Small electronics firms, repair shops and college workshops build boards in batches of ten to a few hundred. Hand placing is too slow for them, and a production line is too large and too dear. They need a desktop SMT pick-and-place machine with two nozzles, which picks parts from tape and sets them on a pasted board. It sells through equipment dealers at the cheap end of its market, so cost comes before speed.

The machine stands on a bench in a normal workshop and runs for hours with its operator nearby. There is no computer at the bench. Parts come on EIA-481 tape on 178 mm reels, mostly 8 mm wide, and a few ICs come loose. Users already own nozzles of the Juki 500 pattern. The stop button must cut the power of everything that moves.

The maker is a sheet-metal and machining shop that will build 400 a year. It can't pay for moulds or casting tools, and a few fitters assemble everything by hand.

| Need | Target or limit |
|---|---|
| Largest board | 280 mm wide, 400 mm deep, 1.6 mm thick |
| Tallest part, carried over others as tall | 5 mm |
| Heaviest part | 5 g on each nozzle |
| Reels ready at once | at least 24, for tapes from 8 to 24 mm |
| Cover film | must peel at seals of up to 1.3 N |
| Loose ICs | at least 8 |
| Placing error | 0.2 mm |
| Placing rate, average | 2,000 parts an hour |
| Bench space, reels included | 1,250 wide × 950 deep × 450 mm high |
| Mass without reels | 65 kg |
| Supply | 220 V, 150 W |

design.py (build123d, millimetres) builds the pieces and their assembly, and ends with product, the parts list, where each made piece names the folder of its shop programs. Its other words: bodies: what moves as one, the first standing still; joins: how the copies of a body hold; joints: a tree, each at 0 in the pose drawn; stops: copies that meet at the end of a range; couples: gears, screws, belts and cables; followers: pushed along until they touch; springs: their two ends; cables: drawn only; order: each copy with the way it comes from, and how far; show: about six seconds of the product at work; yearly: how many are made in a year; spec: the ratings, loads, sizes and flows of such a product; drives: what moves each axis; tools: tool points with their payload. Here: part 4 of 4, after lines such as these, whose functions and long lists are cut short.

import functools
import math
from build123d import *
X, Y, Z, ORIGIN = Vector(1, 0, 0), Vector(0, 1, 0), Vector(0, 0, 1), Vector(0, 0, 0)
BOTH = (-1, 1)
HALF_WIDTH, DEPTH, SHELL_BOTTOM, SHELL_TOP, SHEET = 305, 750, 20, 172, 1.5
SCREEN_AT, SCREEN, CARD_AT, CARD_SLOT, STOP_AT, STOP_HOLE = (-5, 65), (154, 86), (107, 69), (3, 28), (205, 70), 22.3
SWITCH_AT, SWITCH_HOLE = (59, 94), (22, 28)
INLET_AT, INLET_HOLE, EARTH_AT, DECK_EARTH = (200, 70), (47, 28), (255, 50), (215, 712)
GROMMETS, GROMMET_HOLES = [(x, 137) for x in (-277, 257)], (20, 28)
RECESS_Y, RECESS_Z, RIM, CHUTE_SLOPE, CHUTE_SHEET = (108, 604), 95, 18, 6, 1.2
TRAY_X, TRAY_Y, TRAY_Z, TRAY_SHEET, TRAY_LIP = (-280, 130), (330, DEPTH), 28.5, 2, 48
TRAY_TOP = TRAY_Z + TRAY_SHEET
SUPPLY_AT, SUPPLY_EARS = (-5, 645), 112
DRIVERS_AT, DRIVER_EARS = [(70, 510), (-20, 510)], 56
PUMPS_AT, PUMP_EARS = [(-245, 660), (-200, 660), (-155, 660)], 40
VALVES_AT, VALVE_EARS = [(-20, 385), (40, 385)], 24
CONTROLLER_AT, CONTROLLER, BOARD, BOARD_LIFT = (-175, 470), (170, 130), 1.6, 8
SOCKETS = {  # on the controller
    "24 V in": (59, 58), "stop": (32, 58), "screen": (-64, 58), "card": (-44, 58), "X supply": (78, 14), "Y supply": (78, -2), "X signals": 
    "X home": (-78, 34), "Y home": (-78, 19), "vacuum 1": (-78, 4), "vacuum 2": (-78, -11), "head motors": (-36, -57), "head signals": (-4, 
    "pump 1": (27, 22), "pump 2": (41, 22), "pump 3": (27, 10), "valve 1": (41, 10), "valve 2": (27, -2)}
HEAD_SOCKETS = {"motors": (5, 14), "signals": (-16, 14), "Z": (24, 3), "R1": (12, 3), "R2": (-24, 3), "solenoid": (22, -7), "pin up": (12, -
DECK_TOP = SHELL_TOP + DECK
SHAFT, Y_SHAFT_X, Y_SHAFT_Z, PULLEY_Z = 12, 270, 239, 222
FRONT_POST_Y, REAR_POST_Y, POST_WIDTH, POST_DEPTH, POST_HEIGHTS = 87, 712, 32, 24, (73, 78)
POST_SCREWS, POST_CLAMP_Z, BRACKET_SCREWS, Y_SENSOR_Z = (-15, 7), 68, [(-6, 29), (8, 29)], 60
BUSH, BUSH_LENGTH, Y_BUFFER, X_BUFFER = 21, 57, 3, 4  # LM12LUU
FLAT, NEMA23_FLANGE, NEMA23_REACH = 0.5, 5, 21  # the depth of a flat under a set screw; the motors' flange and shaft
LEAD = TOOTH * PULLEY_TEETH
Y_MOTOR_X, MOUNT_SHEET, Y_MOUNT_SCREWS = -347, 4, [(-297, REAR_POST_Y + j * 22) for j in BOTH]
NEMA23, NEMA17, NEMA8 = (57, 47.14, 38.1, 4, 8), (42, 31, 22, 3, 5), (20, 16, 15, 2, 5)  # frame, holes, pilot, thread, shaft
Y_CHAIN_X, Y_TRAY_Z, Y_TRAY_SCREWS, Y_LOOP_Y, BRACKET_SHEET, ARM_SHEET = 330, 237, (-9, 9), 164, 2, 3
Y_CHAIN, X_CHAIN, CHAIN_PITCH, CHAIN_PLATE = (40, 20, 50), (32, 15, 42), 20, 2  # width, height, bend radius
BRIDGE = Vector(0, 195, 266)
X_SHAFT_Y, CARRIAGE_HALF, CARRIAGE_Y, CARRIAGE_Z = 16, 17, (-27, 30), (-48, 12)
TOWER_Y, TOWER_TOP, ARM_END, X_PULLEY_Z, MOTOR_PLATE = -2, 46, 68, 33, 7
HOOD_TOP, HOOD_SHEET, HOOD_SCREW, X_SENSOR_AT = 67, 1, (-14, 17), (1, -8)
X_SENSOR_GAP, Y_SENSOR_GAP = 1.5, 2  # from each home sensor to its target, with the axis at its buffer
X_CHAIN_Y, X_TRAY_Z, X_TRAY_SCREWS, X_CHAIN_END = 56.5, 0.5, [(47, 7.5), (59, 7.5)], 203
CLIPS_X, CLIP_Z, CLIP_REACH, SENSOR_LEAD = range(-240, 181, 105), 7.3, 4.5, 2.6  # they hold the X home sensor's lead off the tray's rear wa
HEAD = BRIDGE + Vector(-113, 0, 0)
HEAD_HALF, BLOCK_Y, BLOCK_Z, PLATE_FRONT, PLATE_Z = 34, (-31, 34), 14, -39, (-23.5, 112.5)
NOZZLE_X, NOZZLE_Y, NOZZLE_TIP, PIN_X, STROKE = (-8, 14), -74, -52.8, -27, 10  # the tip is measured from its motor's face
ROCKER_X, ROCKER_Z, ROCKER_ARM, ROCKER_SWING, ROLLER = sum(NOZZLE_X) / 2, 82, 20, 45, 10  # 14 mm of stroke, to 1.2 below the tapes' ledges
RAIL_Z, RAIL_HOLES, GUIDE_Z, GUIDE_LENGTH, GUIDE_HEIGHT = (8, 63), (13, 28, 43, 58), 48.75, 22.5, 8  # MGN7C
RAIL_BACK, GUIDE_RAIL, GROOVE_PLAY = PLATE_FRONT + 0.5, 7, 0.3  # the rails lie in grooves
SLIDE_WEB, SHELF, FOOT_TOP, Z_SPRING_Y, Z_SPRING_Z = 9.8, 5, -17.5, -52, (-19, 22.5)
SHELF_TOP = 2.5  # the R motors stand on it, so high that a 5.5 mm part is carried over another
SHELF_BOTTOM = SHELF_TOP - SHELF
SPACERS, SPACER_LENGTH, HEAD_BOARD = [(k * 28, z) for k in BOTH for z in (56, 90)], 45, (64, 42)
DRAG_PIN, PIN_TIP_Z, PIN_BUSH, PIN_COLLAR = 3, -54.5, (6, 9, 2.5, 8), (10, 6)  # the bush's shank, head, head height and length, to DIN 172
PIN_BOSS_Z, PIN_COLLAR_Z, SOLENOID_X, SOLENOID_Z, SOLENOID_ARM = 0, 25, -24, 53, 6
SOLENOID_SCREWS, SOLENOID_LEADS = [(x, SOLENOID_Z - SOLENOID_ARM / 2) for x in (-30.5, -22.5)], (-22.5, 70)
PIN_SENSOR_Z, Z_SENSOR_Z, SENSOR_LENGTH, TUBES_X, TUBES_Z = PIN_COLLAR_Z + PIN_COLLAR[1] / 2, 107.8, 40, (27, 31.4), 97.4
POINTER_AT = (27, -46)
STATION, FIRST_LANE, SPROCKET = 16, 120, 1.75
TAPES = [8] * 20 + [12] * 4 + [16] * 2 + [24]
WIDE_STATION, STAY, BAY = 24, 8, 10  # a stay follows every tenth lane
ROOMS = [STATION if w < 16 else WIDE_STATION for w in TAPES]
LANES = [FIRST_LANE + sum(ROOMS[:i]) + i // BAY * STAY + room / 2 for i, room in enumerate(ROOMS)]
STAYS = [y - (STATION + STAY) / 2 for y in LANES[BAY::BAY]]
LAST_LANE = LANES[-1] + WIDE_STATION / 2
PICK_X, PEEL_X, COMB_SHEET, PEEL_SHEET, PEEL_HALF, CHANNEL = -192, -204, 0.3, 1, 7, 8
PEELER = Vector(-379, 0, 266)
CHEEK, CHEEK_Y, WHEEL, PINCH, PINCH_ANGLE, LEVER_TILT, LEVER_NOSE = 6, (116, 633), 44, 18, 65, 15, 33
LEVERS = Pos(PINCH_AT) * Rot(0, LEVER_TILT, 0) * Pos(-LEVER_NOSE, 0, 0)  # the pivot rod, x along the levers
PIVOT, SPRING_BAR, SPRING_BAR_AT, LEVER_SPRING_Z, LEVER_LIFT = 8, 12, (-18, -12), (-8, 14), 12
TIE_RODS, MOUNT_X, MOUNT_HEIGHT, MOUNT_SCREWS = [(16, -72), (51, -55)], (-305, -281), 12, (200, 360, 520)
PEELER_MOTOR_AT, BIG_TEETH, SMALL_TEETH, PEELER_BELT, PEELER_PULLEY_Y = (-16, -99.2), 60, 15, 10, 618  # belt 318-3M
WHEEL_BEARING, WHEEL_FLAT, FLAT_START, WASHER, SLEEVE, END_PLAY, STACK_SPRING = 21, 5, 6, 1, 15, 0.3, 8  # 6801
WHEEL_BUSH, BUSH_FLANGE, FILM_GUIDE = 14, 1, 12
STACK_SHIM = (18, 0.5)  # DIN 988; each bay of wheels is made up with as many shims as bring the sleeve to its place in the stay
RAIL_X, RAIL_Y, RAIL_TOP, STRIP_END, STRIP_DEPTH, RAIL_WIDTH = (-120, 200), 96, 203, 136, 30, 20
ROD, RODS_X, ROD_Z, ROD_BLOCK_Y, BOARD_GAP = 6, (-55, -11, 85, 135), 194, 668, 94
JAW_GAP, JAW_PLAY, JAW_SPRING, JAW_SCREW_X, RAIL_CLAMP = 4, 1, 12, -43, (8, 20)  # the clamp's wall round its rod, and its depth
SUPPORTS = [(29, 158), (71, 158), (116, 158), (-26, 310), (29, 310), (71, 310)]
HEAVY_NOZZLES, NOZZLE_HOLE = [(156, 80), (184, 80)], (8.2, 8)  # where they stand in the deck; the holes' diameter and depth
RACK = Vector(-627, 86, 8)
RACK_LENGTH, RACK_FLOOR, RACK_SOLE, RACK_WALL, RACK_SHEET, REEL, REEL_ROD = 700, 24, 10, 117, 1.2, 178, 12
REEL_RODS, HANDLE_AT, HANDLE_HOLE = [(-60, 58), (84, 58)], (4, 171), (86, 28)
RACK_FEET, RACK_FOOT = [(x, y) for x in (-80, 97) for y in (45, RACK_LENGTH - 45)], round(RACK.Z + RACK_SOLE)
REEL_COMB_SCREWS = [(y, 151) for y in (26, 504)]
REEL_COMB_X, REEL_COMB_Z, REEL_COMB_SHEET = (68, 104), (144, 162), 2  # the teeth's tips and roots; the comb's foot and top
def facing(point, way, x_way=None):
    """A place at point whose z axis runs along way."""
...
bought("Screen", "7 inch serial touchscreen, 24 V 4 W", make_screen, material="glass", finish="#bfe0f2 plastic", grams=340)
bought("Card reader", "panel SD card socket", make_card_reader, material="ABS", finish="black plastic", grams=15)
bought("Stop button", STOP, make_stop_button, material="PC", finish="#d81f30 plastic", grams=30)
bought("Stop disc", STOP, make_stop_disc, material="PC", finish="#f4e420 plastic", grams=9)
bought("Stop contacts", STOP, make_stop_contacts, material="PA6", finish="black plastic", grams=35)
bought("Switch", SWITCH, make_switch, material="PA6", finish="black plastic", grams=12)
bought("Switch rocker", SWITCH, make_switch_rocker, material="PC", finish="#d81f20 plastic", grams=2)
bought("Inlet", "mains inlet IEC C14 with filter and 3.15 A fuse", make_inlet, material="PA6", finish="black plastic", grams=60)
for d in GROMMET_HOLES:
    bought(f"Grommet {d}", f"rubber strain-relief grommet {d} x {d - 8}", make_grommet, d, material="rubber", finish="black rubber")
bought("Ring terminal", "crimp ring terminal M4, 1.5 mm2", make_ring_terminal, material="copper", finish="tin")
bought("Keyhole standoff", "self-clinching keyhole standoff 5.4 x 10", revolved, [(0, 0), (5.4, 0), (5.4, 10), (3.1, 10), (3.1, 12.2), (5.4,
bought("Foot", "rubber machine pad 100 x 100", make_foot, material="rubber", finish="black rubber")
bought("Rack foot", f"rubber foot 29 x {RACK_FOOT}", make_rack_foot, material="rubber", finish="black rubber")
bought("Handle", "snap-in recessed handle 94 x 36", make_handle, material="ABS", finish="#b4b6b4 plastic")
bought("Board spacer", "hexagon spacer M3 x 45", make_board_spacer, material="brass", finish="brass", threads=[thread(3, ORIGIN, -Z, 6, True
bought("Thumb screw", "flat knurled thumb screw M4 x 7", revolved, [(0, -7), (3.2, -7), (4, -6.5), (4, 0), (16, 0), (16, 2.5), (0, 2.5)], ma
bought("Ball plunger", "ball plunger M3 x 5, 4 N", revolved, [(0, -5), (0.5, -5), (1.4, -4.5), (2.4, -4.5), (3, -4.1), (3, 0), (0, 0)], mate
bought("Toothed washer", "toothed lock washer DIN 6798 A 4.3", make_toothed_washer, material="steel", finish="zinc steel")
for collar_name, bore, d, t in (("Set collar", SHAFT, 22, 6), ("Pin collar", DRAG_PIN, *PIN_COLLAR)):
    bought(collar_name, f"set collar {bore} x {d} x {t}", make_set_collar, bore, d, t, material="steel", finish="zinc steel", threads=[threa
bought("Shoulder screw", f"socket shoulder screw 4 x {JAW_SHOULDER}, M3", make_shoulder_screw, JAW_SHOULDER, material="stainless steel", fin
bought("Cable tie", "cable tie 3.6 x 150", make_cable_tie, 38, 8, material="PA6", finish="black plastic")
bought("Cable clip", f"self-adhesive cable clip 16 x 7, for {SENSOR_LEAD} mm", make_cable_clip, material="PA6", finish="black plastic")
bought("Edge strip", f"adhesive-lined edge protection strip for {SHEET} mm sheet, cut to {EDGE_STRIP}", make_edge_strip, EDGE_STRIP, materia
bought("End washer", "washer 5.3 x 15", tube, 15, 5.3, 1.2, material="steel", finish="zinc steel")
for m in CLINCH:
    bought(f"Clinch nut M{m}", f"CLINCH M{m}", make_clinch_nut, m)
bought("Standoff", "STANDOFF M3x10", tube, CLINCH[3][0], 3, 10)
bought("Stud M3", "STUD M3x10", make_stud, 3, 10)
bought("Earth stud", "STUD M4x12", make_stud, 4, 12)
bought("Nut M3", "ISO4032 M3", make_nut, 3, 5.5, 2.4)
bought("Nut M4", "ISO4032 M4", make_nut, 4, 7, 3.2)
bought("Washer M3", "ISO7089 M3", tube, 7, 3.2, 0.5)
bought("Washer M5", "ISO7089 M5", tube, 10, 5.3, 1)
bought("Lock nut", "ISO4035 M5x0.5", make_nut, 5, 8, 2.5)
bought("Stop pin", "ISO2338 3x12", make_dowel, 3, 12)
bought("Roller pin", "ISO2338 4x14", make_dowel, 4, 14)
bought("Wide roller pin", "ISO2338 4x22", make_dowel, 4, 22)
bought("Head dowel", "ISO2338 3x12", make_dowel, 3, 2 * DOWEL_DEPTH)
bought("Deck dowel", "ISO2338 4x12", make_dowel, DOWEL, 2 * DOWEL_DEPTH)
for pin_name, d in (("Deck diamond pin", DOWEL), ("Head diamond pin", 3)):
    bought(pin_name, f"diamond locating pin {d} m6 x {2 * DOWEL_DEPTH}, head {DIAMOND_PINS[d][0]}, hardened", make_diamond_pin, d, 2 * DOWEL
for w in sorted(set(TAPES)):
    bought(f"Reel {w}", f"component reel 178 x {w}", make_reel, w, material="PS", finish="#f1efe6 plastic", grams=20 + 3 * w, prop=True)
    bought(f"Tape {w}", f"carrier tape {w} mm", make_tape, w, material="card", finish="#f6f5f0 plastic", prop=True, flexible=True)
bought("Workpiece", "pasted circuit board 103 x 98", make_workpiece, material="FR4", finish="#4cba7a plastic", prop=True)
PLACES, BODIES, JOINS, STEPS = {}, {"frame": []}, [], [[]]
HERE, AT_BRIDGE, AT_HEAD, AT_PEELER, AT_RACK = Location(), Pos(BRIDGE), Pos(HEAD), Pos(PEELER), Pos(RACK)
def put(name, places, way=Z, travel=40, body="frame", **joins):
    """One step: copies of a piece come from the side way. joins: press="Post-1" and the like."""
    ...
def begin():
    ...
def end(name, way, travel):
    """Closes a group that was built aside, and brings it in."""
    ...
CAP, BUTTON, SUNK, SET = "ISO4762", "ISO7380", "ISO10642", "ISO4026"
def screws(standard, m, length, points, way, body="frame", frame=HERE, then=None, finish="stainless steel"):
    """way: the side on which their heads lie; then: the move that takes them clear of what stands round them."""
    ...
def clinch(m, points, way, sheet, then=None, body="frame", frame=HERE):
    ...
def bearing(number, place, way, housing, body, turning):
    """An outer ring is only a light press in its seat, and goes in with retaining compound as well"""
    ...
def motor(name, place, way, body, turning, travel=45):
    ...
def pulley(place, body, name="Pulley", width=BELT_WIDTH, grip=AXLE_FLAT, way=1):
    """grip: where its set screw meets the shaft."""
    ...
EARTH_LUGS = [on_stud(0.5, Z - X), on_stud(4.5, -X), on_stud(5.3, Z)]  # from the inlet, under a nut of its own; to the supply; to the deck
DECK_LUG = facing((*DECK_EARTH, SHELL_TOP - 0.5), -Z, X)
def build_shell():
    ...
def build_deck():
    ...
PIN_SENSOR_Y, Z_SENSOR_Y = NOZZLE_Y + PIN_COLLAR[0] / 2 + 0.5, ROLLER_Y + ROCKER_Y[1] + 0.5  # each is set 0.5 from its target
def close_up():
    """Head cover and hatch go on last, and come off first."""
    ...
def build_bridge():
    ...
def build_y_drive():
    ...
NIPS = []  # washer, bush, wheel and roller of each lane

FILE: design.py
def build_peeler():
    at, levers, w = AT_PEELER, AT_PEELER * LEVERS, "wheel shaft"
    along = lambda y, x=0, z=0, frame=at: frame * facing((x, y, z), Y, X)
    begin()
    front = put("Front cheek", at * Pos(0, CHEEK_Y[0], 0))
    bearing(6801, along(WHEEL_SHAFT_Y[0]), -Y, front, "frame", w)
    put("Wheel shaft", along(WHEEL_SHAFT_Y[0]), Y, 20, w)
    put("Wheel spacer", along(WHEEL_SHAFT_Y[0] + 5), Y, 540, w)
    put("Pivot rod", along(CHEEK_Y[0] - 3.8, frame=levers), Y, 20)
    put("Front lever spacer", along(CHEEK_Y[0], frame=levers), Y, 540)
    for i, (y, room) in enumerate(zip(LANES, ROOMS), 1):
        start, wide = y - room / 2, room > STATION
        if start - STAY / 2 in STAYS:
            put("Drive washer", along(start - STAY - WASHER / 2), Y, 540, w)
            put("Stack shim", along(start - STAY + WASHER / 2), Y, 540, w)
            put("Stay sleeve", along(start - STAY + WASHER / 2 + STACK_SHIM[1]), Y, 540, w)
            put("Stay", levers * Pos(0, start - STAY / 2, 0), Y, 540)
        washer = put("Drive washer", along(start - WASHER / 2), Y, 540, w)
        begin()
        wheel = put("Wide film wheel" if wide else "Film wheel", along(start + WASHER / 2 + BUSH_FLANGE), body=f"film wheel {i}")
        bushes = [put("Wheel bush", at * facing((0, y + k * (room - WASHER) / 2, 0), Y * -k), Y * k, 10, f"film wheel {i}", press=wheel) for k in BOTH]
        end(f"film wheel {i}", Y, 540)
        begin()
        arm = put("Wide lever" if wide else "Lever", levers * Pos(0, y, 0), body=f"lever {i}")
        NIPS.append((washer, bushes[0], wheel, put("Pinch roller", along(y - 4.3, LEVER_NOSE, frame=levers), X, 30, f"pinch roller {i}")))
        put("Wide roller pin" if wide else "Roller pin", along(start + 1, LEVER_NOSE, frame=levers), -Y, 34, f"lever {i}", press=arm)
        end(f"lever {i}", Y, 540)
    put("Drive washer", along(LAST_LANE - WASHER / 2), Y, 60, w)
    put("Rear lever spacer", along(LAST_LANE, frame=levers), Y, 50)
    up = Plane(levers).z_dir
    put("Lever spring", [levers * Pos(SPRING_BAR_AT[0], y, LEVER_SPRING_Z[0]) for y in LANES], -up, 20)
    put("Spring bar", levers * Pos(SPRING_BAR_AT[0], 0, SPRING_BAR_AT[1]), -up, 20)
    screws(CAP, 4, 20, [(SPRING_BAR_AT[0], y, BAR_TOP - SPRING_BAR) for y in STAYS], -Z, frame=levers)
    put("Stack spring", along(LAST_LANE + WASHER / 2), Y, 60, w)
    collar = along(LAST_LANE + WASHER / 2 + STACK_SPRING)  # shifted along the flat, it sets the film's pull
    put("Set collar", collar, Y, 60, w)
    screws(SET, 3, 5, [(WHEEL_FLAT + 5, 0, 3)], X, w, collar)
    pulley(at * facing((0, PEELER_PULLEY_Y + PEELER_BELT, 0), -Y, X), w, "Peeler pulley", PEELER_BELT, WHEEL_FLAT, -1)
    put("Rear spacer", along(PEELER_PULLEY_Y + PEELER_BELT + 2), Y, 20, w)
    put("Tie rod", along(CHEEK_Y[0], *TIE_RODS[0]), -Z, 30)
    begin()
    put("Tie rod", along(CHEEK_Y[0], *TIE_RODS[1]))
    put("Film guide", along(CHEEK_Y[0] + 0.5, *TIE_RODS[1]), Y, 520)
    end("film guide", -Z, 30)
    put("Peeler mount", at, -Z, 30)
    begin()
    rear = put("Rear cheek", at * Pos(0, CHEEK_Y[1], 0))
    bearing(6801, along(REAR_BEARING_Y), Y, rear, "frame", w)
    x, z = PEELER_MOTOR_AT
    motor("Peeler motor", at * facing((x, CHEEK_Y[1] + CHEEK, z), -Y, -X), Y, "frame", "peeler motor", 35)
    put("Washer M3", [at * facing(p, -Y) for p in on_y(CHEEK_Y[1], square(NEMA17[1], PEELER_MOTOR_AT))], -Y, 10)
    screws(BUTTON, 3, 10, on_y(CHEEK_Y[1] - 0.5, square(NEMA17[1], PEELER_MOTOR_AT)), -Y, frame=at)
    pulley(at * facing((x, PEELER_PULLEY_Y + PEELER_BELT, z), -Y, -X), "peeler motor", "Peeler pinion", PEELER_BELT, NEMA17[4] / 2 - FLAT)
    end("rear cheek", Y, 40)
    put("Peeler belt", at * facing((0, PEELER_PULLEY_Y, 0), Y, (x, 0, z)), "threaded")
    for k, y, shaft_end in zip(BOTH, CHEEK_Y, WHEEL_SHAFT_Y):
        put("Washer M5", [at * facing(p, Y * k) for p in on_y(y + k * CHEEK, CHEEK_SCREWS)], Y * k, 10)
        screws(CAP, 5, 16, on_y(y + k * (CHEEK + 1), CHEEK_SCREWS), Y * k, frame=at)
        screws(BUTTON, 4, 12, on_y(y + k * CHEEK, MOUNT_ENDS), Y * k, frame=at)
        put("End washer", at * facing((0, shaft_end, 0), Y * k), Y * k, 10, w)
        screws(CAP, 5, 10, [(0, shaft_end + k * 1.2, 0)], Y * k, w, at)
    end("peeler", -X, 120)
    screws(CAP, 4, 16, on_z(DECK_TOP + MOUNT_HEIGHT - 4.2, MOUNT_HOLES), Z)


def build_rack():
    at = AT_RACK
    begin()
    trough = put("Rack trough", at)
    clinch(4, [RACK + p for p in on_z(RACK_SOLE + RACK_SHEET, RACK_FEET)], Z, trough)
    ends = [put("Rack end", at * Pos(0, y, 0), Y * k, 20, weld=trough) for k, y in zip(BOTH, (0, RACK_LENGTH - SHEET))]
    put("Reel rod", [at * facing((x, SHEET, z), Y) for x, z in REEL_RODS], Z, 160)
    for k, y, plate in zip(BOTH, (0, RACK_LENGTH), ends):
        screws(BUTTON, 5, 12, on_y(y, REEL_RODS), Y * k, frame=at)
        put("Handle", at * facing(on_y(y, [HANDLE_AT])[0], Y * k, X * -k), Y * k, 12, snap=plate)
    put("Rack foot", [at * Pos(*p, -RACK.Z) for p in RACK_FEET], -Z, 20)
    screws(BUTTON, 4, 8, on_z(RACK_SOLE - 4, RACK_FEET), -Z, frame=at)
    begin()
    clinch(3, on_x(RACK_WALL - RACK_SHEET - REEL_COMB_SHEET, REEL_COMB_SCREWS), -X, put("Reel comb", at), frame=at)
    end("reel comb", Z, 60)
    screws(BUTTON, 3, 6, on_x(RACK_WALL, REEL_COMB_SCREWS), X, frame=at)
    end("rack", -X, 60)


def load():
    for y, w in zip(LANES, TAPES):
        reel = put(f"Reel {w}", facing(REEL_CENTRE + Y * y, Y), Z, 200, rests=["Reel rod-1", "Reel rod-2"])
        put(f"Tape {w}", Pos(0, y, 0), "wound", linked=reel)
    for i, at in enumerate(SUPPORTS, 1):
        put("Board support", Pos(*at, DECK_TOP), Z, 22, f"support {i}")
    for i, at in enumerate(HEAVY_NOZZLES, 1):
        put("Heavy nozzle", Pos(*at, DECK_TOP - NOZZLE_HOLE[1]), Z, 22, f"heavy nozzle {i}")
    put("Workpiece", Pos(0, RAIL_Y + RAIL_WIDTH, RAIL_TOP), Z, 5, "workpiece")


build_shell()
build_deck()
build_peeler()
build_bridge()
build_y_drive()
close_up()
build_rack()
load()


def placed(name):
    piece = MAKERS[name]()
    return [place * piece for place in PLACES[name]]


# ---------------------------------------------------------------- joints, drives and cables


def joint(name, kind, on, moves, at, axis, limits=None, **more):
    return {"name": name, "type": kind, "on": on, "moves": moves, "at": list(Vector(at)), "axis": list(axis), **({"range": list(limits)} if limits else {}), **more}


Y_RANGE = (FRONT_POST_Y + POST_DEPTH / 2 + Y_BUFFER - BRIDGE.Y - CARRIAGE_Y[0], REAR_POST_Y - POST_DEPTH / 2 - Y_BUFFER - BRIDGE.Y - CARRIAGE_Y[1])
X_REACH = Y_SHAFT_X - CARRIAGE_HALF - X_BUFFER - HEAD_HALF
X_RANGE = (-X_REACH - HEAD.X, X_REACH - HEAD.X)
TIPS = [HEAD + (x, NOZZLE_Y, SHELF_TOP + NOZZLE_TIP) for x in NOZZLE_X]
ROCKER = HEAD + (ROCKER_X, ROLLER_Y, ROCKER_Z)
BELT_FORCE = 2 * math.pi / LEAD * 1000  # N at the belt for each N m
PEELER_RATIO = BIG_TEETH / SMALL_TEETH


def on_lever(x, y, z):
    return (AT_PEELER * LEVERS * Pos(x, y, z)).position


JOINTS = [
    joint("y", "slide", "frame", "bridge", (-Y_SHAFT_X, BRIDGE.Y, Y_SHAFT_Z), Y, Y_RANGE),
    joint("x", "slide", "bridge", "head", HEAD - Y * X_SHAFT_Y, X, X_RANGE),
    joint("z", "hinge", "head", "rocker", ROCKER, Y, (-ROCKER_SWING, ROCKER_SWING)),
    *[joint(f"z{i}", "slide", "head", f"slide {i}", HEAD + (x, RAIL_BACK - 3, GUIDE_Z), Z, (FOOT_TOP - SHELF_BOTTOM, 0)) for i, x in enumerate(NOZZLE_X, 1)],
    *[joint(f"r{i}", "hinge", f"slide {i}", f"nozzle {i}", HEAD + (x, NOZZLE_Y, 10), Z, (-180, 180)) for i, x in enumerate(NOZZLE_X, 1)],
    joint("pin", "slide", "head", "pin", HEAD + (SOLENOID_X, NOZZLE_Y, SOLENOID_Z), Z, (-STROKE, 0)),
    joint("drag pin", "slide", "head", "drag pin", HEAD + (PIN_X, NOZZLE_Y, PIN_BOSS_Z), Z, (-STROKE, 0)),
    joint("peeler", "hinge", "frame", "wheel shaft", PEELER + Y * CHEEK_Y[0], Y),
    joint("peeler motor", "hinge", "frame", "peeler motor", PEELER + (PEELER_MOTOR_AT[0], CHEEK_Y[1] + 10, PEELER_MOTOR_AT[1]), Y),
    *[joint(f"film wheel {i}", "hinge", "wheel shaft", f"film wheel {i}", PEELER + Y * y, Y, holds_by=list(NIPS[i - 1][:2])) for i, y in enumerate(LANES, 1)],  # they slip once their films are taut
    *[joint(f"lever {i}", "hinge", "frame", f"lever {i}", on_lever(0, y, 0), Y, (-LEVER_LIFT, 0)) for i, y in enumerate(LANES, 1)],
    *[joint(f"pinch roller {i}", "hinge", f"lever {i}", f"pinch roller {i}", on_lever(LEVER_NOSE, y, 0), Y) for i, y in enumerate(LANES, 1)],
    joint("cross shaft", "hinge", "frame", "cross shaft", (-Y_SHAFT_X, REAR_POST_Y, PULLEY_Z), X),
    *[joint(f"y idler {i}", "hinge", "frame", f"y idler {i}", (k * Y_SHAFT_X, FRONT_POST_Y, PULLEY_Z), X) for i, k in enumerate(BOTH, 1)],
    *[joint(name, "hinge", "bridge", name, BRIDGE + (k * Y_SHAFT_X, TOWER_Y - 10, X_PULLEY_Z), Y) for k, name in zip(BOTH, ("x idler", "jack shaft"))],
    *[joint(f"roller {i}", "hinge", "rocker", f"roller {i}", ROCKER + (k * ROCKER_ARM, -2, 0), Y) for i, k in enumerate(BOTH, 1)],
    joint("rail", "slide", "frame", "rail clamp", (CLAMP_ROD, RAIL_AT + RAIL_WIDTH + JAW_GAP + THUMB_SCREW_Y, ROD_Z), Y, (1 - BOARD_GAP, ROD_BLOCK_Y - RAIL_AT - RAIL_WIDTH - JAW_GAP - RAIL_CLAMP[1]),
          holds_by=["Thumb screw-1", "Holder rod-1"]),
    joint("jaw", "slide", "rail clamp", "rail", (JAW_SCREW_X, RAIL_AT + RAIL_WIDTH + JAW_SPRING, ROD_Z), Y, (-JAW_PLAY, JAW_GAP)),
    *[joint(f"support {i}", "slide", "frame", f"support {i}", (*at, DECK_TOP), Z, (0, 22), loose=True) for i, at in enumerate(SUPPORTS, 1)],
    *[joint(f"heavy nozzle {i}", "slide", "frame", f"heavy nozzle {i}", (*at, DECK_TOP), Z, (0, 22), loose=True) for i, at in enumerate(HEAVY_NOZZLES, 1)],
    joint("workpiece", "slide", "frame", "workpiece", (-60, RAIL_AT - 40, RAIL_TOP), X, (0, 320), loose=True),
]

CABLES = []
BLACK, RED, GREY, TUBE, EARTH = "black rubber", "#b5261c plastic", "#777b80 plastic", "#9fb6c8 plastic", "#7fb52a plastic"


def lay(d, finish, *way):
    """A cable through the corners of its way, each rounded to three and a half diameters, or to its fourth number. A name says which body carries the corners after it."""
    bodies, corners, radii, body = [], [], [], "frame"
    for item in way:
        if isinstance(item, str):
            body = item
        else:
            x, y, z, radius, *_ = *item, 3.5 * d
            bodies.append(body)
            corners.append(Vector(x, y, z))
            radii.append(radius)
    legs = [b - a for a, b in zip(corners, corners[1:])]
    wants = [0, *[r * math.tan(math.radians(a.get_angle(b)) / 2) for a, b, r in zip(legs, legs[1:], radii[1:])], 0]
    shares = [1, *[min(1, (leg.length - 0.5) / (a + b + 1e-6)) for leg, a, b in zip(legs, wants, wants[1:])], 1]
    cuts = [want * min(a, b) for want, a, b in zip(wants, shares, shares[1:])]
    through = []
    for i, leg in enumerate(legs):
        along = leg.normalized()
        for j, point in ((i, corners[i] + along * cuts[i]), (i + 1, corners[i + 1] - along * cuts[i + 1])):
            through.append([bodies[j], [round(v, 2) for v in point], [round(v, 4) for v in along]])
    CABLES.append({"d": d, "finish": finish, "through": through})


def over(start, end, z):
    """Up from start, across at the height z, and down to end."""
    return [start, (start[0], start[1], z), (end[0], end[1], z), end]


def service_loop(x, y0, y1, step=45):
    """Slack that lies on the floor in an S, and lets the tray come out."""
    return [(x + step * i, y, SHELL_BOTTOM + 6) for i, y in ((0, y0), (0, y1), (1, y1), (1, y0), (2, y0))]


def socket(name):
    return (CONTROLLER_AT[0] + SOCKETS[name][0], CONTROLLER_AT[1] + SOCKETS[name][1], TRAY_TOP + BOARD_LIFT + BOARD)


def terminal(centre, x, y, z):
    return (centre[0] + x, centre[1] + y, TRAY_TOP + 2 + z)


def in_head(*corners):
    return [HEAD + c for c in corners]


def head_socket(name):
    return Vector(-HEAD_SOCKETS[name][0], BLOCK_Y[0] + SPACER_LENGTH + BOARD, HEAD_BOARD_Z + HEAD_SOCKETS[name][1])


def from_head_socket(name, x, pin=0):
    """Out of the socket to the rear, and down behind the board to below its edge."""
    at = head_socket(name) + X * pin
    return in_head(at, (at.X, at.Y + 12, at.Z), (x, at.Y + 12, 47.5))


def half_turn(centre, radius, back):
    """The corners of a chain's bend, from its lower run to its upper one."""
    corner = radius / math.cos(math.pi / 8)
    return [Vector(centre) + back * corner * math.sin(a) - Z * corner * math.cos(a) for a in (math.pi * (2 * i + 1) / 8 for i in range(4))]


def harness_bow(x, z):
    """The two corners of the half circle from the right grommet to the Y chain; x, z: the place in the bundle at the chain's end."""
    low, high = Vector(GROMMETS[1][0], SLEEVE_END, GROMMETS[1][1]), Vector(Y_CHAIN_X, SLEEVE_END, Y_RUN_Z)
    across, place = (high - low).normalized(), Vector(x, 0, z)
    radius = (high - low).length / 2 + place.dot(across)
    return [(*(corner + Y * radius), radius) for corner in (high + place - across * 2 * radius, high + place)]


def out_to_harness(start, level, x, z):
    """From a terminal, under the chute, out through the right grommet and through the sleeve."""
    bow = harness_bow(x, z)
    gx, _, gz, _ = bow[0]
    return [start, (start[0], start[1], level), (gx - 80, 470, level), (gx - 40, RECESS_Y[1] + 20, level), (gx, DEPTH - 60, gz), *bow, (Y_CHAIN_X + x, SLEEVE_END - 5, Y_RUN_Z + z)]


def to_bridge(start, level, a, z):
    """On through the Y chain; a: its place across both chains."""
    x = Y_CHAIN_X + a
    return [*out_to_harness(start, level, a / 2.2, z), (x, Y_TRAY_ENDS[1] + 10, Y_RUN_Z), "bridge", *half_turn((x, Y_LOOP_Y, Y_RUN_Z + Y_CHAIN[2]), Y_CHAIN[2], -Y), (x, BRIDGE.Y + 45, Y_RUN_Z + 2 * Y_CHAIN[2])]


def to_x_chain(a):
    """The curl beside the X motor, and under it."""
    entry = X_CHAIN_END + 21
    return [BRIDGE + (x + a, y - a, z) for x, y, z in ((321, 84, 81), (314, 112, 56), (313, 114, 23), (312, 95, -0.6), (entry, 102, -0.6), (entry, X_LANE, X_RUN_Z + 6 - BRIDGE.Z))]

def to_head(start, level, a, z):
    y = BRIDGE.Y + X_LANE - a
    return [*to_bridge(start, level, a, z), *to_x_chain(a), (X_CHAIN_END - 20, y, X_RUN_Z), "head", *half_turn((X_LOOP, y, X_RUN_Z + X_CHAIN[2]), X_CHAIN[2], -X)]


Y_RUN_Z, X_RUN_Z = Y_TRAY_Z + SHEET + Y_CHAIN[1] / 2, BRIDGE.Z + X_TRAY_Z + SHEET + X_CHAIN[1] / 2
ACROSS = {"X motor": -13.1, "tube 2": -7.4, "tube 1": -2.6, "signals": 2.8, "motors": 9.7, "X home": 15}  # in the chains a cable has 10% of room and a tube 20%; all are chain cables that bend to 5 diameters
X_LANE = X_CHAIN_Y + 1.9
X_DRIVER, Y_DRIVER = DRIVERS_AT
WINDOW_Z, SLEEVE_END, LEFT_GROMMET = 92, DEPTH + 2, Vector(GROMMETS[0][0], DEPTH, GROMMETS[0][1])

# Mains and earth
lay(6, BLACK, (INLET_AT[0], DEPTH - 40, INLET_AT[1]), (INLET_AT[0], DEPTH - 90, INLET_AT[1]), (230, 200, 70), (230, SWITCH_AT[0] + 5, SWITCH_AT[1]), (HALF_WIDTH - 24, SWITCH_AT[0] + 5, SWITCH_AT[1]))
lay(6, BLACK, (HALF_WIDTH - 24, SWITCH_AT[0] - 5, SWITCH_AT[1]), (220, SWITCH_AT[0] - 5, SWITCH_AT[1]), (220, 200, 72), *service_loop(255, 330, 560, -50), (150, 600, 72), terminal(SUPPLY_AT, 97, 22, 40), terminal(SUPPLY_AT, 97, 22, 14))
from_inlet, to_supply, to_deck, at_deck = ([(lug * Pos(x, 0, 1.8)).position for x in (16, 32)] for lug in (*EARTH_LUGS, DECK_LUG))
lay(2.8, EARTH, (INLET_AT[0] + 15, DEPTH - 40, INLET_AT[1]), (INLET_AT[0] + 15, DEPTH - 64, INLET_AT[1]), (INLET_AT[0] + 37, DEPTH - 64, INLET_AT[1]), *from_inlet[::-1])
lay(2.8, EARTH, to_supply[0], to_supply[0] - X * 70, (169, 440, 30), (140, 440, 30), (140, 683, 64), terminal(SUPPLY_AT, 97, 38, 32), terminal(SUPPLY_AT, 97, 38, 14))
lay(2.8, EARTH, to_deck[0], to_deck[0] + Z * 20, at_deck[0] + (48, 0, -45), at_deck[0] + X * 48, at_deck[0])
# 24 V and signals in the shell
lay(6, RED, *over(terminal(SUPPLY_AT, 97, -30, 14), socket("24 V in"), 84))
for axis, driver, level in (("X", X_DRIVER, 78), ("Y", Y_DRIVER, 70)):
    lay(4.5, RED, *over(socket(axis + " supply"), terminal(driver, -32, 0, 14), level))
    lay(4, GREY, *over(socket(axis + " signals"), terminal(driver, -32, -28, 14), level))
for name, centre, depth, x, level in (("stop", STOP_AT, 48, 115, 86), ("screen", SCREEN_AT, 12 + SHEET, -95, 80), ("card", CARD_AT, 34 + SHEET, 15, 92)):
    back, behind = on_panel([centre], -depth)[0], on_panel([centre], -depth - 25)[0]
    lay(4.5, GREY, socket(name), (*socket(name)[:2], level), (x, TRAY_Y[0] + 20, level), *service_loop(x, 300, 110), behind, back)
for i, pump in enumerate(PUMPS_AT, 1):
    lay(3, BLACK, *over(socket(f"pump {i}"), terminal(pump, 0, 28, 30.3), 74 + 3 * i))
for i, valve in enumerate(VALVES_AT, 1):
    lay(3, BLACK, *over(socket(f"valve {i}"), terminal(valve, -3, 13, 32), 92 + 3 * i))
    lay(3, GREY, *over(socket(f"vacuum {i}"), terminal(valve, 3, 13, 32), 98 + 3 * i))
for i, (valve, pump, level) in enumerate(zip(VALVES_AT, PUMPS_AT, (88, 83))):
    for source, side, z in ((pump, -1, level), (PUMPS_AT[2], 1, 73)):
        port = terminal(valve, 9 * side, -8, 8)
        lay(4, TUBE, terminal(source, 0, -37, 24), terminal(source, 0, -60, 24), (source[0], 555, z), (port[0] + 16 * side, port[1], z), (port[0] + 16 * side, *port[1:]), port)
# Y and peeler motors, through the left grommet
for d, start, level, x, last in ((6, terminal(Y_DRIVER, -32, 28, 14), 104, 2.7, [(Y_MOTOR_X - 60, DEPTH + 40, LEFT_GROMMET.Z), (Y_MOTOR_X - 60, REAR_POST_Y, LEFT_GROMMET.Z), (Y_MOTOR_X - 60, REAR_POST_Y, PULLEY_Z - NEMA23[0] / 2)]),
                                 (4.5, socket("peeler"), 110, -3, [(-385, DEPTH + 33, 126), (-385, CHEEK_Y[1] + 56, 126), (-385, CHEEK_Y[1] + 56, PEELER.Z + PEELER_MOTOR_AT[1] - NEMA17[0] / 2)])):
    lay(d, BLACK, start, (*start[:2], level), (-240, 560, level), LEFT_GROMMET + (x, -50, 0), LEFT_GROMMET + (x, last[0][1] - DEPTH, 0), *last)
# The sleeve over the harness, and the two chains
lay(20, BLACK, (GROMMETS[1][0], DEPTH - 8, GROMMETS[1][1]), *harness_bow(0, 0), (Y_CHAIN_X, SLEEVE_END - 1, Y_RUN_Z))
edge, sensor_z = Y_CHAIN_X + Y_CHAIN[0] / 2 + 1.6, DECK_TOP + Y_SENSOR_Z
sensor = Vector(Y_SHAFT_X + POST_WIDTH / 2 + 4, FRONT_POST_Y - 11, sensor_z)
lay(SENSOR_LEAD, BLACK, *out_to_harness(socket("Y home"), 77, 5.5, -6.3), (edge, Y_TRAY_ENDS[1] + 14, Y_TRAY_Z + 4.5), (edge, sensor.Y - 9, Y_TRAY_Z + 4.5), sensor - Y * 9, sensor)
motor_top = BRIDGE + (Y_SHAFT_X + 16, ARM_END + MOTOR_PLATE + 40, X_PULLEY_Z + NEMA23[0] / 2)
lay(6, BLACK, *to_bridge(terminal(X_DRIVER, -32, 28, 14), 88, ACROSS["X motor"], 3), motor_top + (0, -4, 21), motor_top)
sensor = BRIDGE + (CARRIAGE_HALF + X_BUFFER - X_SENSOR_GAP - Y_SHAFT_X - SENSOR_LENGTH, *X_SENSOR_AT)
clipped = [BRIDGE + (x, X_TRAY_Y[1] + CLIP_REACH, CLIP_Z) for x in (CLIPS_X[-1] + 12, sensor.X - 12)]
lay(SENSOR_LEAD, BLACK, *to_bridge(socket("X home"), 73, ACROSS["X home"], -3), *to_x_chain(ACROSS["X home"])[:-1], *clipped, sensor - X * 12, sensor)
for name, d, z, level in (("motors", 7, 3, 92), ("signals", 5.5, -3.5, 84)):
    at, a = head_socket(name), ACROSS[name]
    lay(d, GREY, *to_head(socket("head " + name), level, a, z), *in_head((at.X, X_LANE - a, X_ARM_TOP + 7), at))
for i, (valve, x, a, z) in enumerate(zip(VALVES_AT, TUBES_X, (ACROSS["tube 1"], ACROSS["tube 2"]), (6, -3)), 1):
    swivel = (NOZZLE_X[i - 1], NOZZLE_Y, SHELF_TOP + R_LENGTH + 15)
    lay(4, TUBE, *to_head(terminal(valve, 0, -9, 40), 90, a, z), *in_head((x - 4.4, X_LANE - a, X_ARM_TOP + 5), (x - 4.4, 32, WINDOW_Z - 2.6), (x, 21, TUBES_Z), (x, NOZZLE_Y + 4 - 4 * i, TUBES_Z + 0.01), (*swivel[:2], 78)), f"slide {i}", HEAD + swivel)
# In the head
lay(2.6, BLACK, "head", *from_head_socket("Z", -14), *in_head((-14, -10, 47.5), (-14, -10, ROCKER_Z - NEMA17[0] / 2)))
for i, (x, k, way) in enumerate(zip((-22, 28), BOTH, ([(-8, 47.5), (-24, 39.5), (-57, 43)], [(-20, 47.5), (-44, 44), (-66, 56)])), 1):
    corner = (NOZZLE_X[i - 1] + 7 * k, NOZZLE_Y + 7, SHELF_TOP + R_LENGTH)
    lay(2.4, BLACK, "head", *from_head_socket(f"R{i}", x), *in_head(*on_x(x, way)), f"slide {i}", *in_head((*corner[:2], 43), corner))
for k, colour in zip(BOTH, (BLACK, RED)):
    x, z = SOLENOID_LEADS[0] + 0.8 * k + 0.4, SOLENOID_LEADS[1]
    lay(1.4, colour, "head", *from_head_socket("solenoid", x, k), *in_head((x, 6, 47.5), (x, -14, z), (x, NOZZLE_Y + 9.8, z)))
for k, colour in zip(BOTH, (BLACK, RED)):
    x = POINTER_AT[0] + 0.8 * k
    lay(1.4, colour, "head", *from_head_socket("pointer", 20 + k, k), *in_head((20 + k, -8, 47.5), (x, -24, 32), (x, POINTER_AT[1], 32), (x, POINTER_AT[1], FOOT_TOP - 0.5)))
lay(2.4, GREY, "head", *from_head_socket("pin up", -18), *in_head((-18, -4, 47.5), (PIN_X, -14, PIN_SENSOR_Z), (PIN_X, PIN_SENSOR_Y + SENSOR_LENGTH, PIN_SENSOR_Z)))
lay(2.4, GREY, "head", *from_head_socket("Z home", ROCKER_X), *in_head((ROCKER_X, 9.6, 47.5), (ROCKER_X, 9.6, Z_SENSOR_Z), (ROCKER_X, Z_SENSOR_Y + SENSOR_LENGTH, Z_SENSOR_Z)))


def above(x, tool_x, y):
    """The X and Y values that bring the head's point tool_x over (x, y)."""
    return {"x": x - HEAD.X - tool_x, "y": y - HEAD.Y - NOZZLE_Y}


def dip(move, back, seconds=0.17):
    return [{"move": move, "seconds": seconds}, {"move": back, "seconds": seconds}]


FIRST_TAPE, SECOND_TAPE, POCKET, TOUCH, BACK_OFF = LANES[3], LANES[18], -1.25, 37, 0.15  # the pockets lie off the tape's middle; TOUCH brings a nozzle down on a part
SHOW = [
    {"move": above(PICK_X, PIN_X, FIRST_TAPE + 4 - SPROCKET), "seconds": 0.5},
    {"move": {"pin": -STROKE}, "seconds": 0.12},
    {"move": {"x": PICK_X + 4 + BACK_OFF - HEAD.X - PIN_X, "peeler": -50}, "seconds": 0.2},
    {"move": {"x": PICK_X + 4 - HEAD.X - PIN_X}, "seconds": 0.05},  # the pin stands free in its hole before it lifts
    {"move": {"pin": 0}, "seconds": 0.12},
    {"move": above(PICK_X + 2, NOZZLE_X[0], FIRST_TAPE + POCKET), "seconds": 0.2},
    *dip({"z": -TOUCH}, {"z": 0}),
    {"move": {**above(PICK_X + 2, NOZZLE_X[1], SECOND_TAPE + POCKET), "peeler": -100}, "seconds": 0.7},
    *dip({"z": TOUCH}, {"z": 0}),
    {"move": {**above(-80, NOZZLE_X[0], 180), "r1": 90, "r2": -90}, "seconds": 0.7},
    *dip({"z": -TOUCH}, {"z": 0}),
    {"move": above(-35, NOZZLE_X[1], 150), "seconds": 0.3},
    *dip({"z": TOUCH}, {"z": 0}),
    {"move": {"x": 280, "y": 300, "r1": 0, "r2": 0}, "seconds": 1.0},  # parks, for the board to be changed
    {"move": {"x": 0, "y": 0}, "seconds": 0.9},
]

if __name__ == "__main__":
    assembly = Compound(children=[
        *placed("Front panel"),  # Front panel
        *placed("Left wall"),  # Left wall
        *placed("Right wall"),  # Right wall
        *placed("Rear wall"),  # Rear wall
        *placed("Clinch nut M4"),  # Clinch nut M4
        *placed("Stud M3"),  # Stud M3
        *placed("Earth stud"),  # Earth stud
        *placed("Toothed washer"),  # Toothed washer
        *placed("Ring terminal"),  # Ring terminal
        *placed("Nut M4"),  # Nut M4
        *placed("Overlay"),  # Overlay
        *placed("Screen"),  # Screen
        *placed("Card reader"),  # Card reader
        *placed("Nut M3"),  # Nut M3
        *placed("Stop button"),  # Stop button
        *placed("Stop disc"),  # Stop disc
        *placed("Stop contacts"),  # Stop contacts
        *placed("Switch"),  # Switch
        *placed("Switch rocker"),  # Switch rocker
        *placed("Inlet"),  # Inlet
        *placed("Grommet 20"),  # Grommet 20
        *placed("Grommet 28"),  # Grommet 28
        *placed("Bottom cover"),  # Bottom cover
        *placed("Clinch nut M5"),  # Clinch nut M5
        *placed("Keyhole standoff"),  # Keyhole standoff
        *placed("Foot"),  # Foot
        *placed("Button screw M5x10"),  # Button screw M5x10
        *placed("Button screw M4x6"),  # Button screw M4x6
        *placed("Electrics tray"),  # Electrics tray
        *placed("Standoff"),  # Standoff
        *placed("Clinch nut M3"),  # Clinch nut M3
        *placed("Supply"),  # Supply
        *placed("Driver"),  # Driver
        *placed("Pump"),  # Pump
        *placed("Valve"),  # Valve
        *placed("Button screw M3x6"),  # Button screw M3x6
        *placed("Controller board"),  # Controller board
        *placed("Deck"),  # Deck
        *placed("Deck dowel"),  # Deck dowel
        *placed("Deck diamond pin"),  # Deck diamond pin
        *placed("Front post"),  # Front post
        *placed("Inner ring F688"),  # Inner ring F688
        *placed("Outer ring F688"),  # Outer ring F688
        *placed("Rear post"),  # Rear post
        *placed("Lane plate"),  # Lane plate
        *placed("Finger comb"),  # Finger comb
        *placed("Peel bar"),  # Peel bar
        *placed("Tape deflector"),  # Tape deflector
        *placed("Front rail"),  # Front rail
        *placed("Holder rod"),  # Holder rod
        *placed("Set screw M4x6"),  # Set screw M4x6
        *placed("Sliding rail"),  # Sliding rail
        *placed("Rod bush"),  # Rod bush
        *placed("Jaw spring"),  # Jaw spring
        *placed("Rail clamp"),  # Rail clamp
        *placed("Shoulder screw"),  # Shoulder screw
        *placed("Thumb screw"),  # Thumb screw
        *placed("Rod block"),  # Rod block
        *placed("Cap screw M5x16"),  # Cap screw M5x16
        *placed("Button screw M4x8"),  # Button screw M4x8
        *placed("Chute"),  # Chute
        *placed("Chute rim"),  # Chute rim
        *placed("Countersunk screw M4x16"),  # Countersunk screw M4x16
        *placed("Pocket strip"),  # Pocket strip
        *placed("Cap screw M4x35"),  # Cap screw M4x35
        *placed("Front cheek"),  # Front cheek
        *placed("Inner ring 6801"),  # Inner ring 6801
        *placed("Outer ring 6801"),  # Outer ring 6801
        *placed("Wheel shaft"),  # Wheel shaft
        *placed("Wheel spacer"),  # Wheel spacer
        *placed("Pivot rod"),  # Pivot rod
        *placed("Front lever spacer"),  # Front lever spacer
        *placed("Drive washer"),  # Drive washer
        *placed("Film wheel"),  # Film wheel
        *placed("Wheel bush"),  # Wheel bush
        *placed("Lever"),  # Lever
        *placed("Pinch roller"),  # Pinch roller
        *placed("Roller pin"),  # Roller pin
        *placed("Stack shim"),  # Stack shim
        *placed("Stay sleeve"),  # Stay sleeve
        *placed("Stay"),  # Stay
        *placed("Wide film wheel"),  # Wide film wheel
        *placed("Wide lever"),  # Wide lever
        *placed("Wide roller pin"),  # Wide roller pin
        *placed("Rear lever spacer"),  # Rear lever spacer
        *placed("Lever spring"),  # Lever spring
        *placed("Spring bar"),  # Spring bar
        *placed("Cap screw M4x20"),  # Cap screw M4x20
        *placed("Stack spring"),  # Stack spring
        *placed("Set collar"),  # Set collar
        *placed("Set screw M3x5"),  # Set screw M3x5
        *placed("Peeler pulley"),  # Peeler pulley
        *placed("Set screw M3x4"),  # Set screw M3x4
        *placed("Rear spacer"),  # Rear spacer
        *placed("Tie rod"),  # Tie rod
        *placed("Film guide"),  # Film guide
        *placed("Peeler mount"),  # Peeler mount
        *placed("Rear cheek"),  # Rear cheek
        *placed("Peeler motor stator"),  # Peeler motor stator
        *placed("Peeler motor rotor"),  # Peeler motor rotor
        *placed("Washer M3"),  # Washer M3
        *placed("Button screw M3x10"),  # Button screw M3x10
        *placed("Peeler pinion"),  # Peeler pinion
        *placed("Peeler belt"),  # Peeler belt
        *placed("Washer M5"),  # Washer M5
        *placed("Button screw M4x12"),  # Button screw M4x12
        *placed("End washer"),  # End washer
        *placed("Cap screw M5x10"),  # Cap screw M5x10
        *placed("Cap screw M4x16"),  # Cap screw M4x16
        *placed("Head plate"),  # Head plate
        *placed("Stop pin"),  # Stop pin
        *placed("Z motor stator"),  # Z motor stator
        *placed("Z motor rotor"),  # Z motor rotor
        *placed("Cap screw M3x8"),  # Cap screw M3x8
        *placed("Head block"),  # Head block
        *placed("Head dowel"),  # Head dowel
        *placed("Head diamond pin"),  # Head diamond pin
        *placed("Ball bushing"),  # Ball bushing
        *placed("Countersunk screw M4x8"),  # Countersunk screw M4x8
        *placed("Belt clamp"),  # Belt clamp
        *placed("Cap screw M3x20"),  # Cap screw M3x20
        *placed("Belt tensioner"),  # Belt tensioner
        *placed("Cap screw M3x35"),  # Cap screw M3x35
        *placed("Cap screw M3x10"),  # Cap screw M3x10
        *placed("Rocker"),  # Rocker
        *placed("Inner ring 623"),  # Inner ring 623
        *placed("Outer ring 623"),  # Outer ring 623
        *placed("Guide rail"),  # Guide rail
        *placed("Guide block"),  # Guide block
        *placed("Z slide"),  # Z slide
        *placed("Cap screw M2x12"),  # Cap screw M2x12
        *placed("R motor stator"),  # R motor stator
        *placed("R motor rotor"),  # R motor rotor
        *placed("Air swivel"),  # Air swivel
        *placed("Cap screw M2x8"),  # Cap screw M2x8
        *placed("Z spring"),  # Z spring
        *placed("Barrel sensor"),  # Barrel sensor
        *placed("Lock nut"),  # Lock nut
        *placed("Head foot"),  # Head foot
        *placed("Pin bush"),  # Pin bush
        *placed("Pin buffer"),  # Pin buffer
        *placed("Pointer"),  # Pointer
        *placed("Button screw M3x12"),  # Button screw M3x12
        *placed("Drag pin"),  # Drag pin
        *placed("Pin spring"),  # Pin spring
        *placed("Pin collar"),  # Pin collar
        *placed("Set screw M3x3"),  # Set screw M3x3
        *placed("Solenoid arm"),  # Solenoid arm
        *placed("Solenoid"),  # Solenoid
        *placed("Plunger"),  # Plunger
        *placed("Button screw M3x16"),  # Button screw M3x16
        *placed("Nozzle holder"),  # Nozzle holder
        *placed("Nozzle"),  # Nozzle
        *placed("Nozzle collar"),  # Nozzle collar
        *placed("Ball plunger"),  # Ball plunger
        *placed("Board spacer"),  # Board spacer
        *placed("Head board"),  # Head board
        *placed("Head back"),  # Head back
        *placed("X shaft"),  # X shaft
        *placed("Left carriage"),  # Left carriage
        *placed("Set screw M4x5"),  # Set screw M4x5
        *placed("Y buffer"),  # Y buffer
        *placed("X buffer"),  # X buffer
        *placed("Idler axle"),  # Idler axle
        *placed("Button screw M5x8"),  # Button screw M5x8
        *placed("Pulley"),  # Pulley
        *placed("Right carriage"),  # Right carriage
        *placed("Jack shaft"),  # Jack shaft
        *placed("Home flag"),  # Home flag
        *placed("Coupling"),  # Coupling
        *placed("X motor plate"),  # X motor plate
        *placed("Cap screw M4x10"),  # Cap screw M4x10
        *placed("X motor stator"),  # X motor stator
        *placed("X motor rotor"),  # X motor rotor
        *placed("Cap screw M4x12"),  # Cap screw M4x12
        *placed("X belt"),  # X belt
        *placed("X chain tray"),  # X chain tray
        *placed("Edge strip"),  # Edge strip
        *placed("Cable clip"),  # Cable clip
        *placed("Left hood top"),  # Left hood top
        *placed("Left hood inner"),  # Left hood inner
        *placed("Left hood outer"),  # Left hood outer
        *placed("Button screw M3x5"),  # Button screw M3x5
        *placed("Right hood top"),  # Right hood top
        *placed("Right hood inner"),  # Right hood inner
        *placed("Right hood outer"),  # Right hood outer
        *placed("Y chain arm"),  # Y chain arm
        *placed("Button screw M3x8"),  # Button screw M3x8
        *placed("Y shaft"),  # Y shaft
        *placed("Cross shaft"),  # Cross shaft
        *placed("Cap screw M5x8"),  # Cap screw M5x8
        *placed("Y belt"),  # Y belt
        *placed("Clamp pulley"),  # Clamp pulley
        *placed("Y motor mount"),  # Y motor mount
        *placed("Y motor stator"),  # Y motor stator
        *placed("Y motor rotor"),  # Y motor rotor
        *placed("Flat sensor"),  # Flat sensor
        *placed("Front tray bracket"),  # Front tray bracket
        *placed("Rear tray bracket"),  # Rear tray bracket
        *placed("Y chain tray"),  # Y chain tray
        *placed("Y chain run"),  # Y chain run
        *placed("Y chain loop"),  # Y chain loop
        *placed("X chain run"),  # X chain run
        *placed("X chain loop"),  # X chain loop
        *placed("Cable tie"),  # Cable tie
        *placed("Head cover"),  # Head cover
        *placed("Head cover side"),  # Head cover side
        *placed("Hatch"),  # Hatch
        *placed("Rack trough"),  # Rack trough
        *placed("Rack end"),  # Rack end
        *placed("Reel rod"),  # Reel rod
        *placed("Button screw M5x12"),  # Button screw M5x12
        *placed("Handle"),  # Handle
        *placed("Rack foot"),  # Rack foot
        *placed("Reel comb"),  # Reel comb
        *placed("Reel 8"),  # Reel 8
        *placed("Tape 8"),  # Tape 8
        *placed("Reel 12"),  # Reel 12
        *placed("Tape 12"),  # Tape 12
        *placed("Reel 16"),  # Reel 16
        *placed("Tape 16"),  # Tape 16
        *placed("Reel 24"),  # Reel 24
        *placed("Tape 24"),  # Tape 24
        *placed("Board support"),  # Board support
        *placed("Heavy nozzle"),  # Heavy nozzle
        *placed("Workpiece"),  # Workpiece
    ])

product = {
    "name": "Benchtop two-nozzle SMT placement robot",
    "yearly": 400,
    "pieces": {name: piece for name, piece in PIECES.items() if name in PLACES},
    "bodies": BODIES,
    "joins": JOINS,
    "joints": JOINTS,
    "couples": [
        {"follows": "cross shaft", "drive": "y", "ratio": -360 / LEAD, "between": ["Pulley-4", "Belt clamp-2"], "belt": "Y belt-1"},
        {"follows": "y idler 1", "drive": "cross shaft", "between": ["Pulley-3", "Pulley-4"], "belt": "Y belt-1"},
        {"follows": "y idler 2", "drive": "cross shaft", "between": ["Pulley-5", "Clamp pulley-1"], "belt": "Y belt-2"},
        {"follows": "jack shaft", "drive": "x", "ratio": -360 / LEAD, "between": ["Pulley-2", "Belt clamp-1"], "belt": "X belt-1"},
        {"follows": "x idler", "drive": "jack shaft", "between": ["Pulley-1", "Pulley-2"], "belt": "X belt-1"},
        {"follows": "peeler motor", "drive": "peeler", "between": ["Peeler pinion-1", "Peeler pulley-1"], "belt": "Peeler belt-1"},
        *[{"follows": f"pinch roller {i}", "drive": "peeler", "between": [roller, wheel], "friction": True} for i, (*_, wheel, roller) in enumerate(NIPS, 1)],
    ],
    "followers": [{"joint": f"z{i}", "between": [f"Z slide-{i}", f"Outer ring 623-{i}"], "toward": 1} for i in (1, 2)]
    + [{"joint": "drag pin", "between": ["Pin collar-1", "Plunger-1"], "toward": 1}],
    "stops": [{"joint": "workpiece", "at": 0, "between": ["Workpiece-1", "Front rail-1"]}],
    "springs": [{"copy": f"Z spring-{i}", "from": ["head", list(HEAD + (x, Z_SPRING_Y, Z_SPRING_Z[0]))], "to": [f"slide {i}", list(HEAD + (x, Z_SPRING_Y, Z_SPRING_Z[1]))]} for i, x in enumerate(NOZZLE_X, 1)]
    + [{"copy": f"Lever spring-{i}", "from": ["frame", list(on_lever(SPRING_BAR_AT[0], y, LEVER_SPRING_Z[0]))], "to": [f"lever {i}", list(on_lever(SPRING_BAR_AT[0], y, LEVER_SPRING_Z[1]))]} for i, y in enumerate(LANES, 1)]
    + [{"copy": "Pin spring-1", "from": ["head", list(HEAD + (PIN_X, NOZZLE_Y, PIN_BOSS_Z + PIN_BUSH[2]))], "to": ["drag pin", list(HEAD + (PIN_X, NOZZLE_Y, PIN_COLLAR_Z))]},
       {"copy": "Jaw spring-1", "from": ["rail", [CLAMP_ROD, RAIL_AT + RAIL_WIDTH, ROD_Z]], "to": ["rail clamp", [CLAMP_ROD, RAIL_AT + RAIL_WIDTH + JAW_SPRING, ROD_Z]]}],
    "drives": [  # peak is a stepper's holding torque, rated what it gives at that speed on 24 V
        {"joint": "y", "by": ["Y motor stator-1", "Y motor rotor-1"], "rated": round(0.75 * BELT_FORCE), "peak": round(2.0 * BELT_FORCE), "speed": 600},
        {"joint": "x", "by": ["X motor stator-1", "X motor rotor-1"], "rated": round(0.55 * BELT_FORCE), "peak": round(1.2 * BELT_FORCE), "speed": 600},
        {"joint": "z", "by": ["Z motor stator-1", "Z motor rotor-1"], "rated": 0.25, "peak": 0.36, "speed": 700},
        *[{"joint": f"r{i}", "by": [f"R motor stator-{i}", f"R motor rotor-{i}"], "rated": 0.014, "peak": 0.02, "speed": 1800} for i in (1, 2)],
        {"joint": "pin", "by": ["Solenoid-1", "Plunger-1"], "rated": 2, "peak": 5, "speed": 250},  # at full gap and closed; its spring asks 0.7 N and 1.5 N
        {"joint": "peeler", "by": ["Peeler motor stator-1", "Peeler motor rotor-1"], "rated": 0.42 * PEELER_RATIO, "peak": 0.65 * PEELER_RATIO, "speed": 360},  # 27 slipping wheels ask 1.3 N m
    ],

    "tools": [{"on": f"Nozzle-{i}", "at": list(tip), "payload_kg": 0.005} for i, tip in enumerate(TIPS, 1)],
    # Rails. 220 V, 0.7 A: inlet with fuse, switch, supply; earth from the inlet to the stud, and on to the supply and the deck.
    #   +24 V, 8.3 A, from the supply. AUX, from it through F1 (1.1 A): screen (0.2 A), sensors, the relays' coils, and the 5 V and 3.3 V regulators (0.5 A) for processor and card.
    #   VMOT, from +24 V through two 10 A relays in series, whose coils both hang on the stop button's first contact; its second contact is the input STOP. K1 charges the drivers through 22 ohms;
    #   K2 bridges these only once the processor, after a reset on the screen, has measured VMOT. If VMOT stays up after a stop, a relay has welded and the drivers stay disabled.
    #   VLOAD, from VMOT through F2 (2.5 A): pumps, valves, solenoid. All seven inputs come in through the optocouplers U5 and U6.
    # X motor, 2.8 A: driver 1 (4.2 A, step and direction at 5 V from U4, enable from Q8), X motor cable 4 x 0.75 through the Y chain. Y motor, 3 A: driver 2, cable 4 x 0.75 through the left grommet.
    # Z (1.2 A), R1 and R2 (0.6 A) motors: A1 to A3 (DRV8825, 1.5 A without a heat sink), head motor cable 12 x 0.25 through both chains, head board, a lead each. Peeler motor, 1.2 A: A4, left grommet.
    # Solenoid (1.2 A while it drags), Z home and pin sensors: Q6 and the inputs HOME_Z and PIN_UP, head signal cable 6 x 0.25, head board, a lead each; the pointer hangs on its AUX.
    # Pumps (0.2 A) and valves (0.1 A): Q1 to Q5, a lead each. X home, Y home and the two vacuum switches: an input and a cable each. No brakes, encoders or fans.
    "cables": CABLES,
    "order": STEPS[0],
    "show": SHOW,
    "spec": {"grams": 56000, "volts": 220, "watts": 150, "mates": [["Y motor mount-1", "NEMA 23"], ["X motor plate-1", "NEMA 23"], ["Head plate-1", "NEMA 17"], ["Rear cheek-1", "NEMA 17"]],
             "flows": [{"of": "air", "bar": 0.7, "in": list(tip + Z * 4), "out": list(tip + Z * (R_LENGTH + 9.5 - NOZZLE_TIP)), "bore": 1} for tip in TIPS]},
}
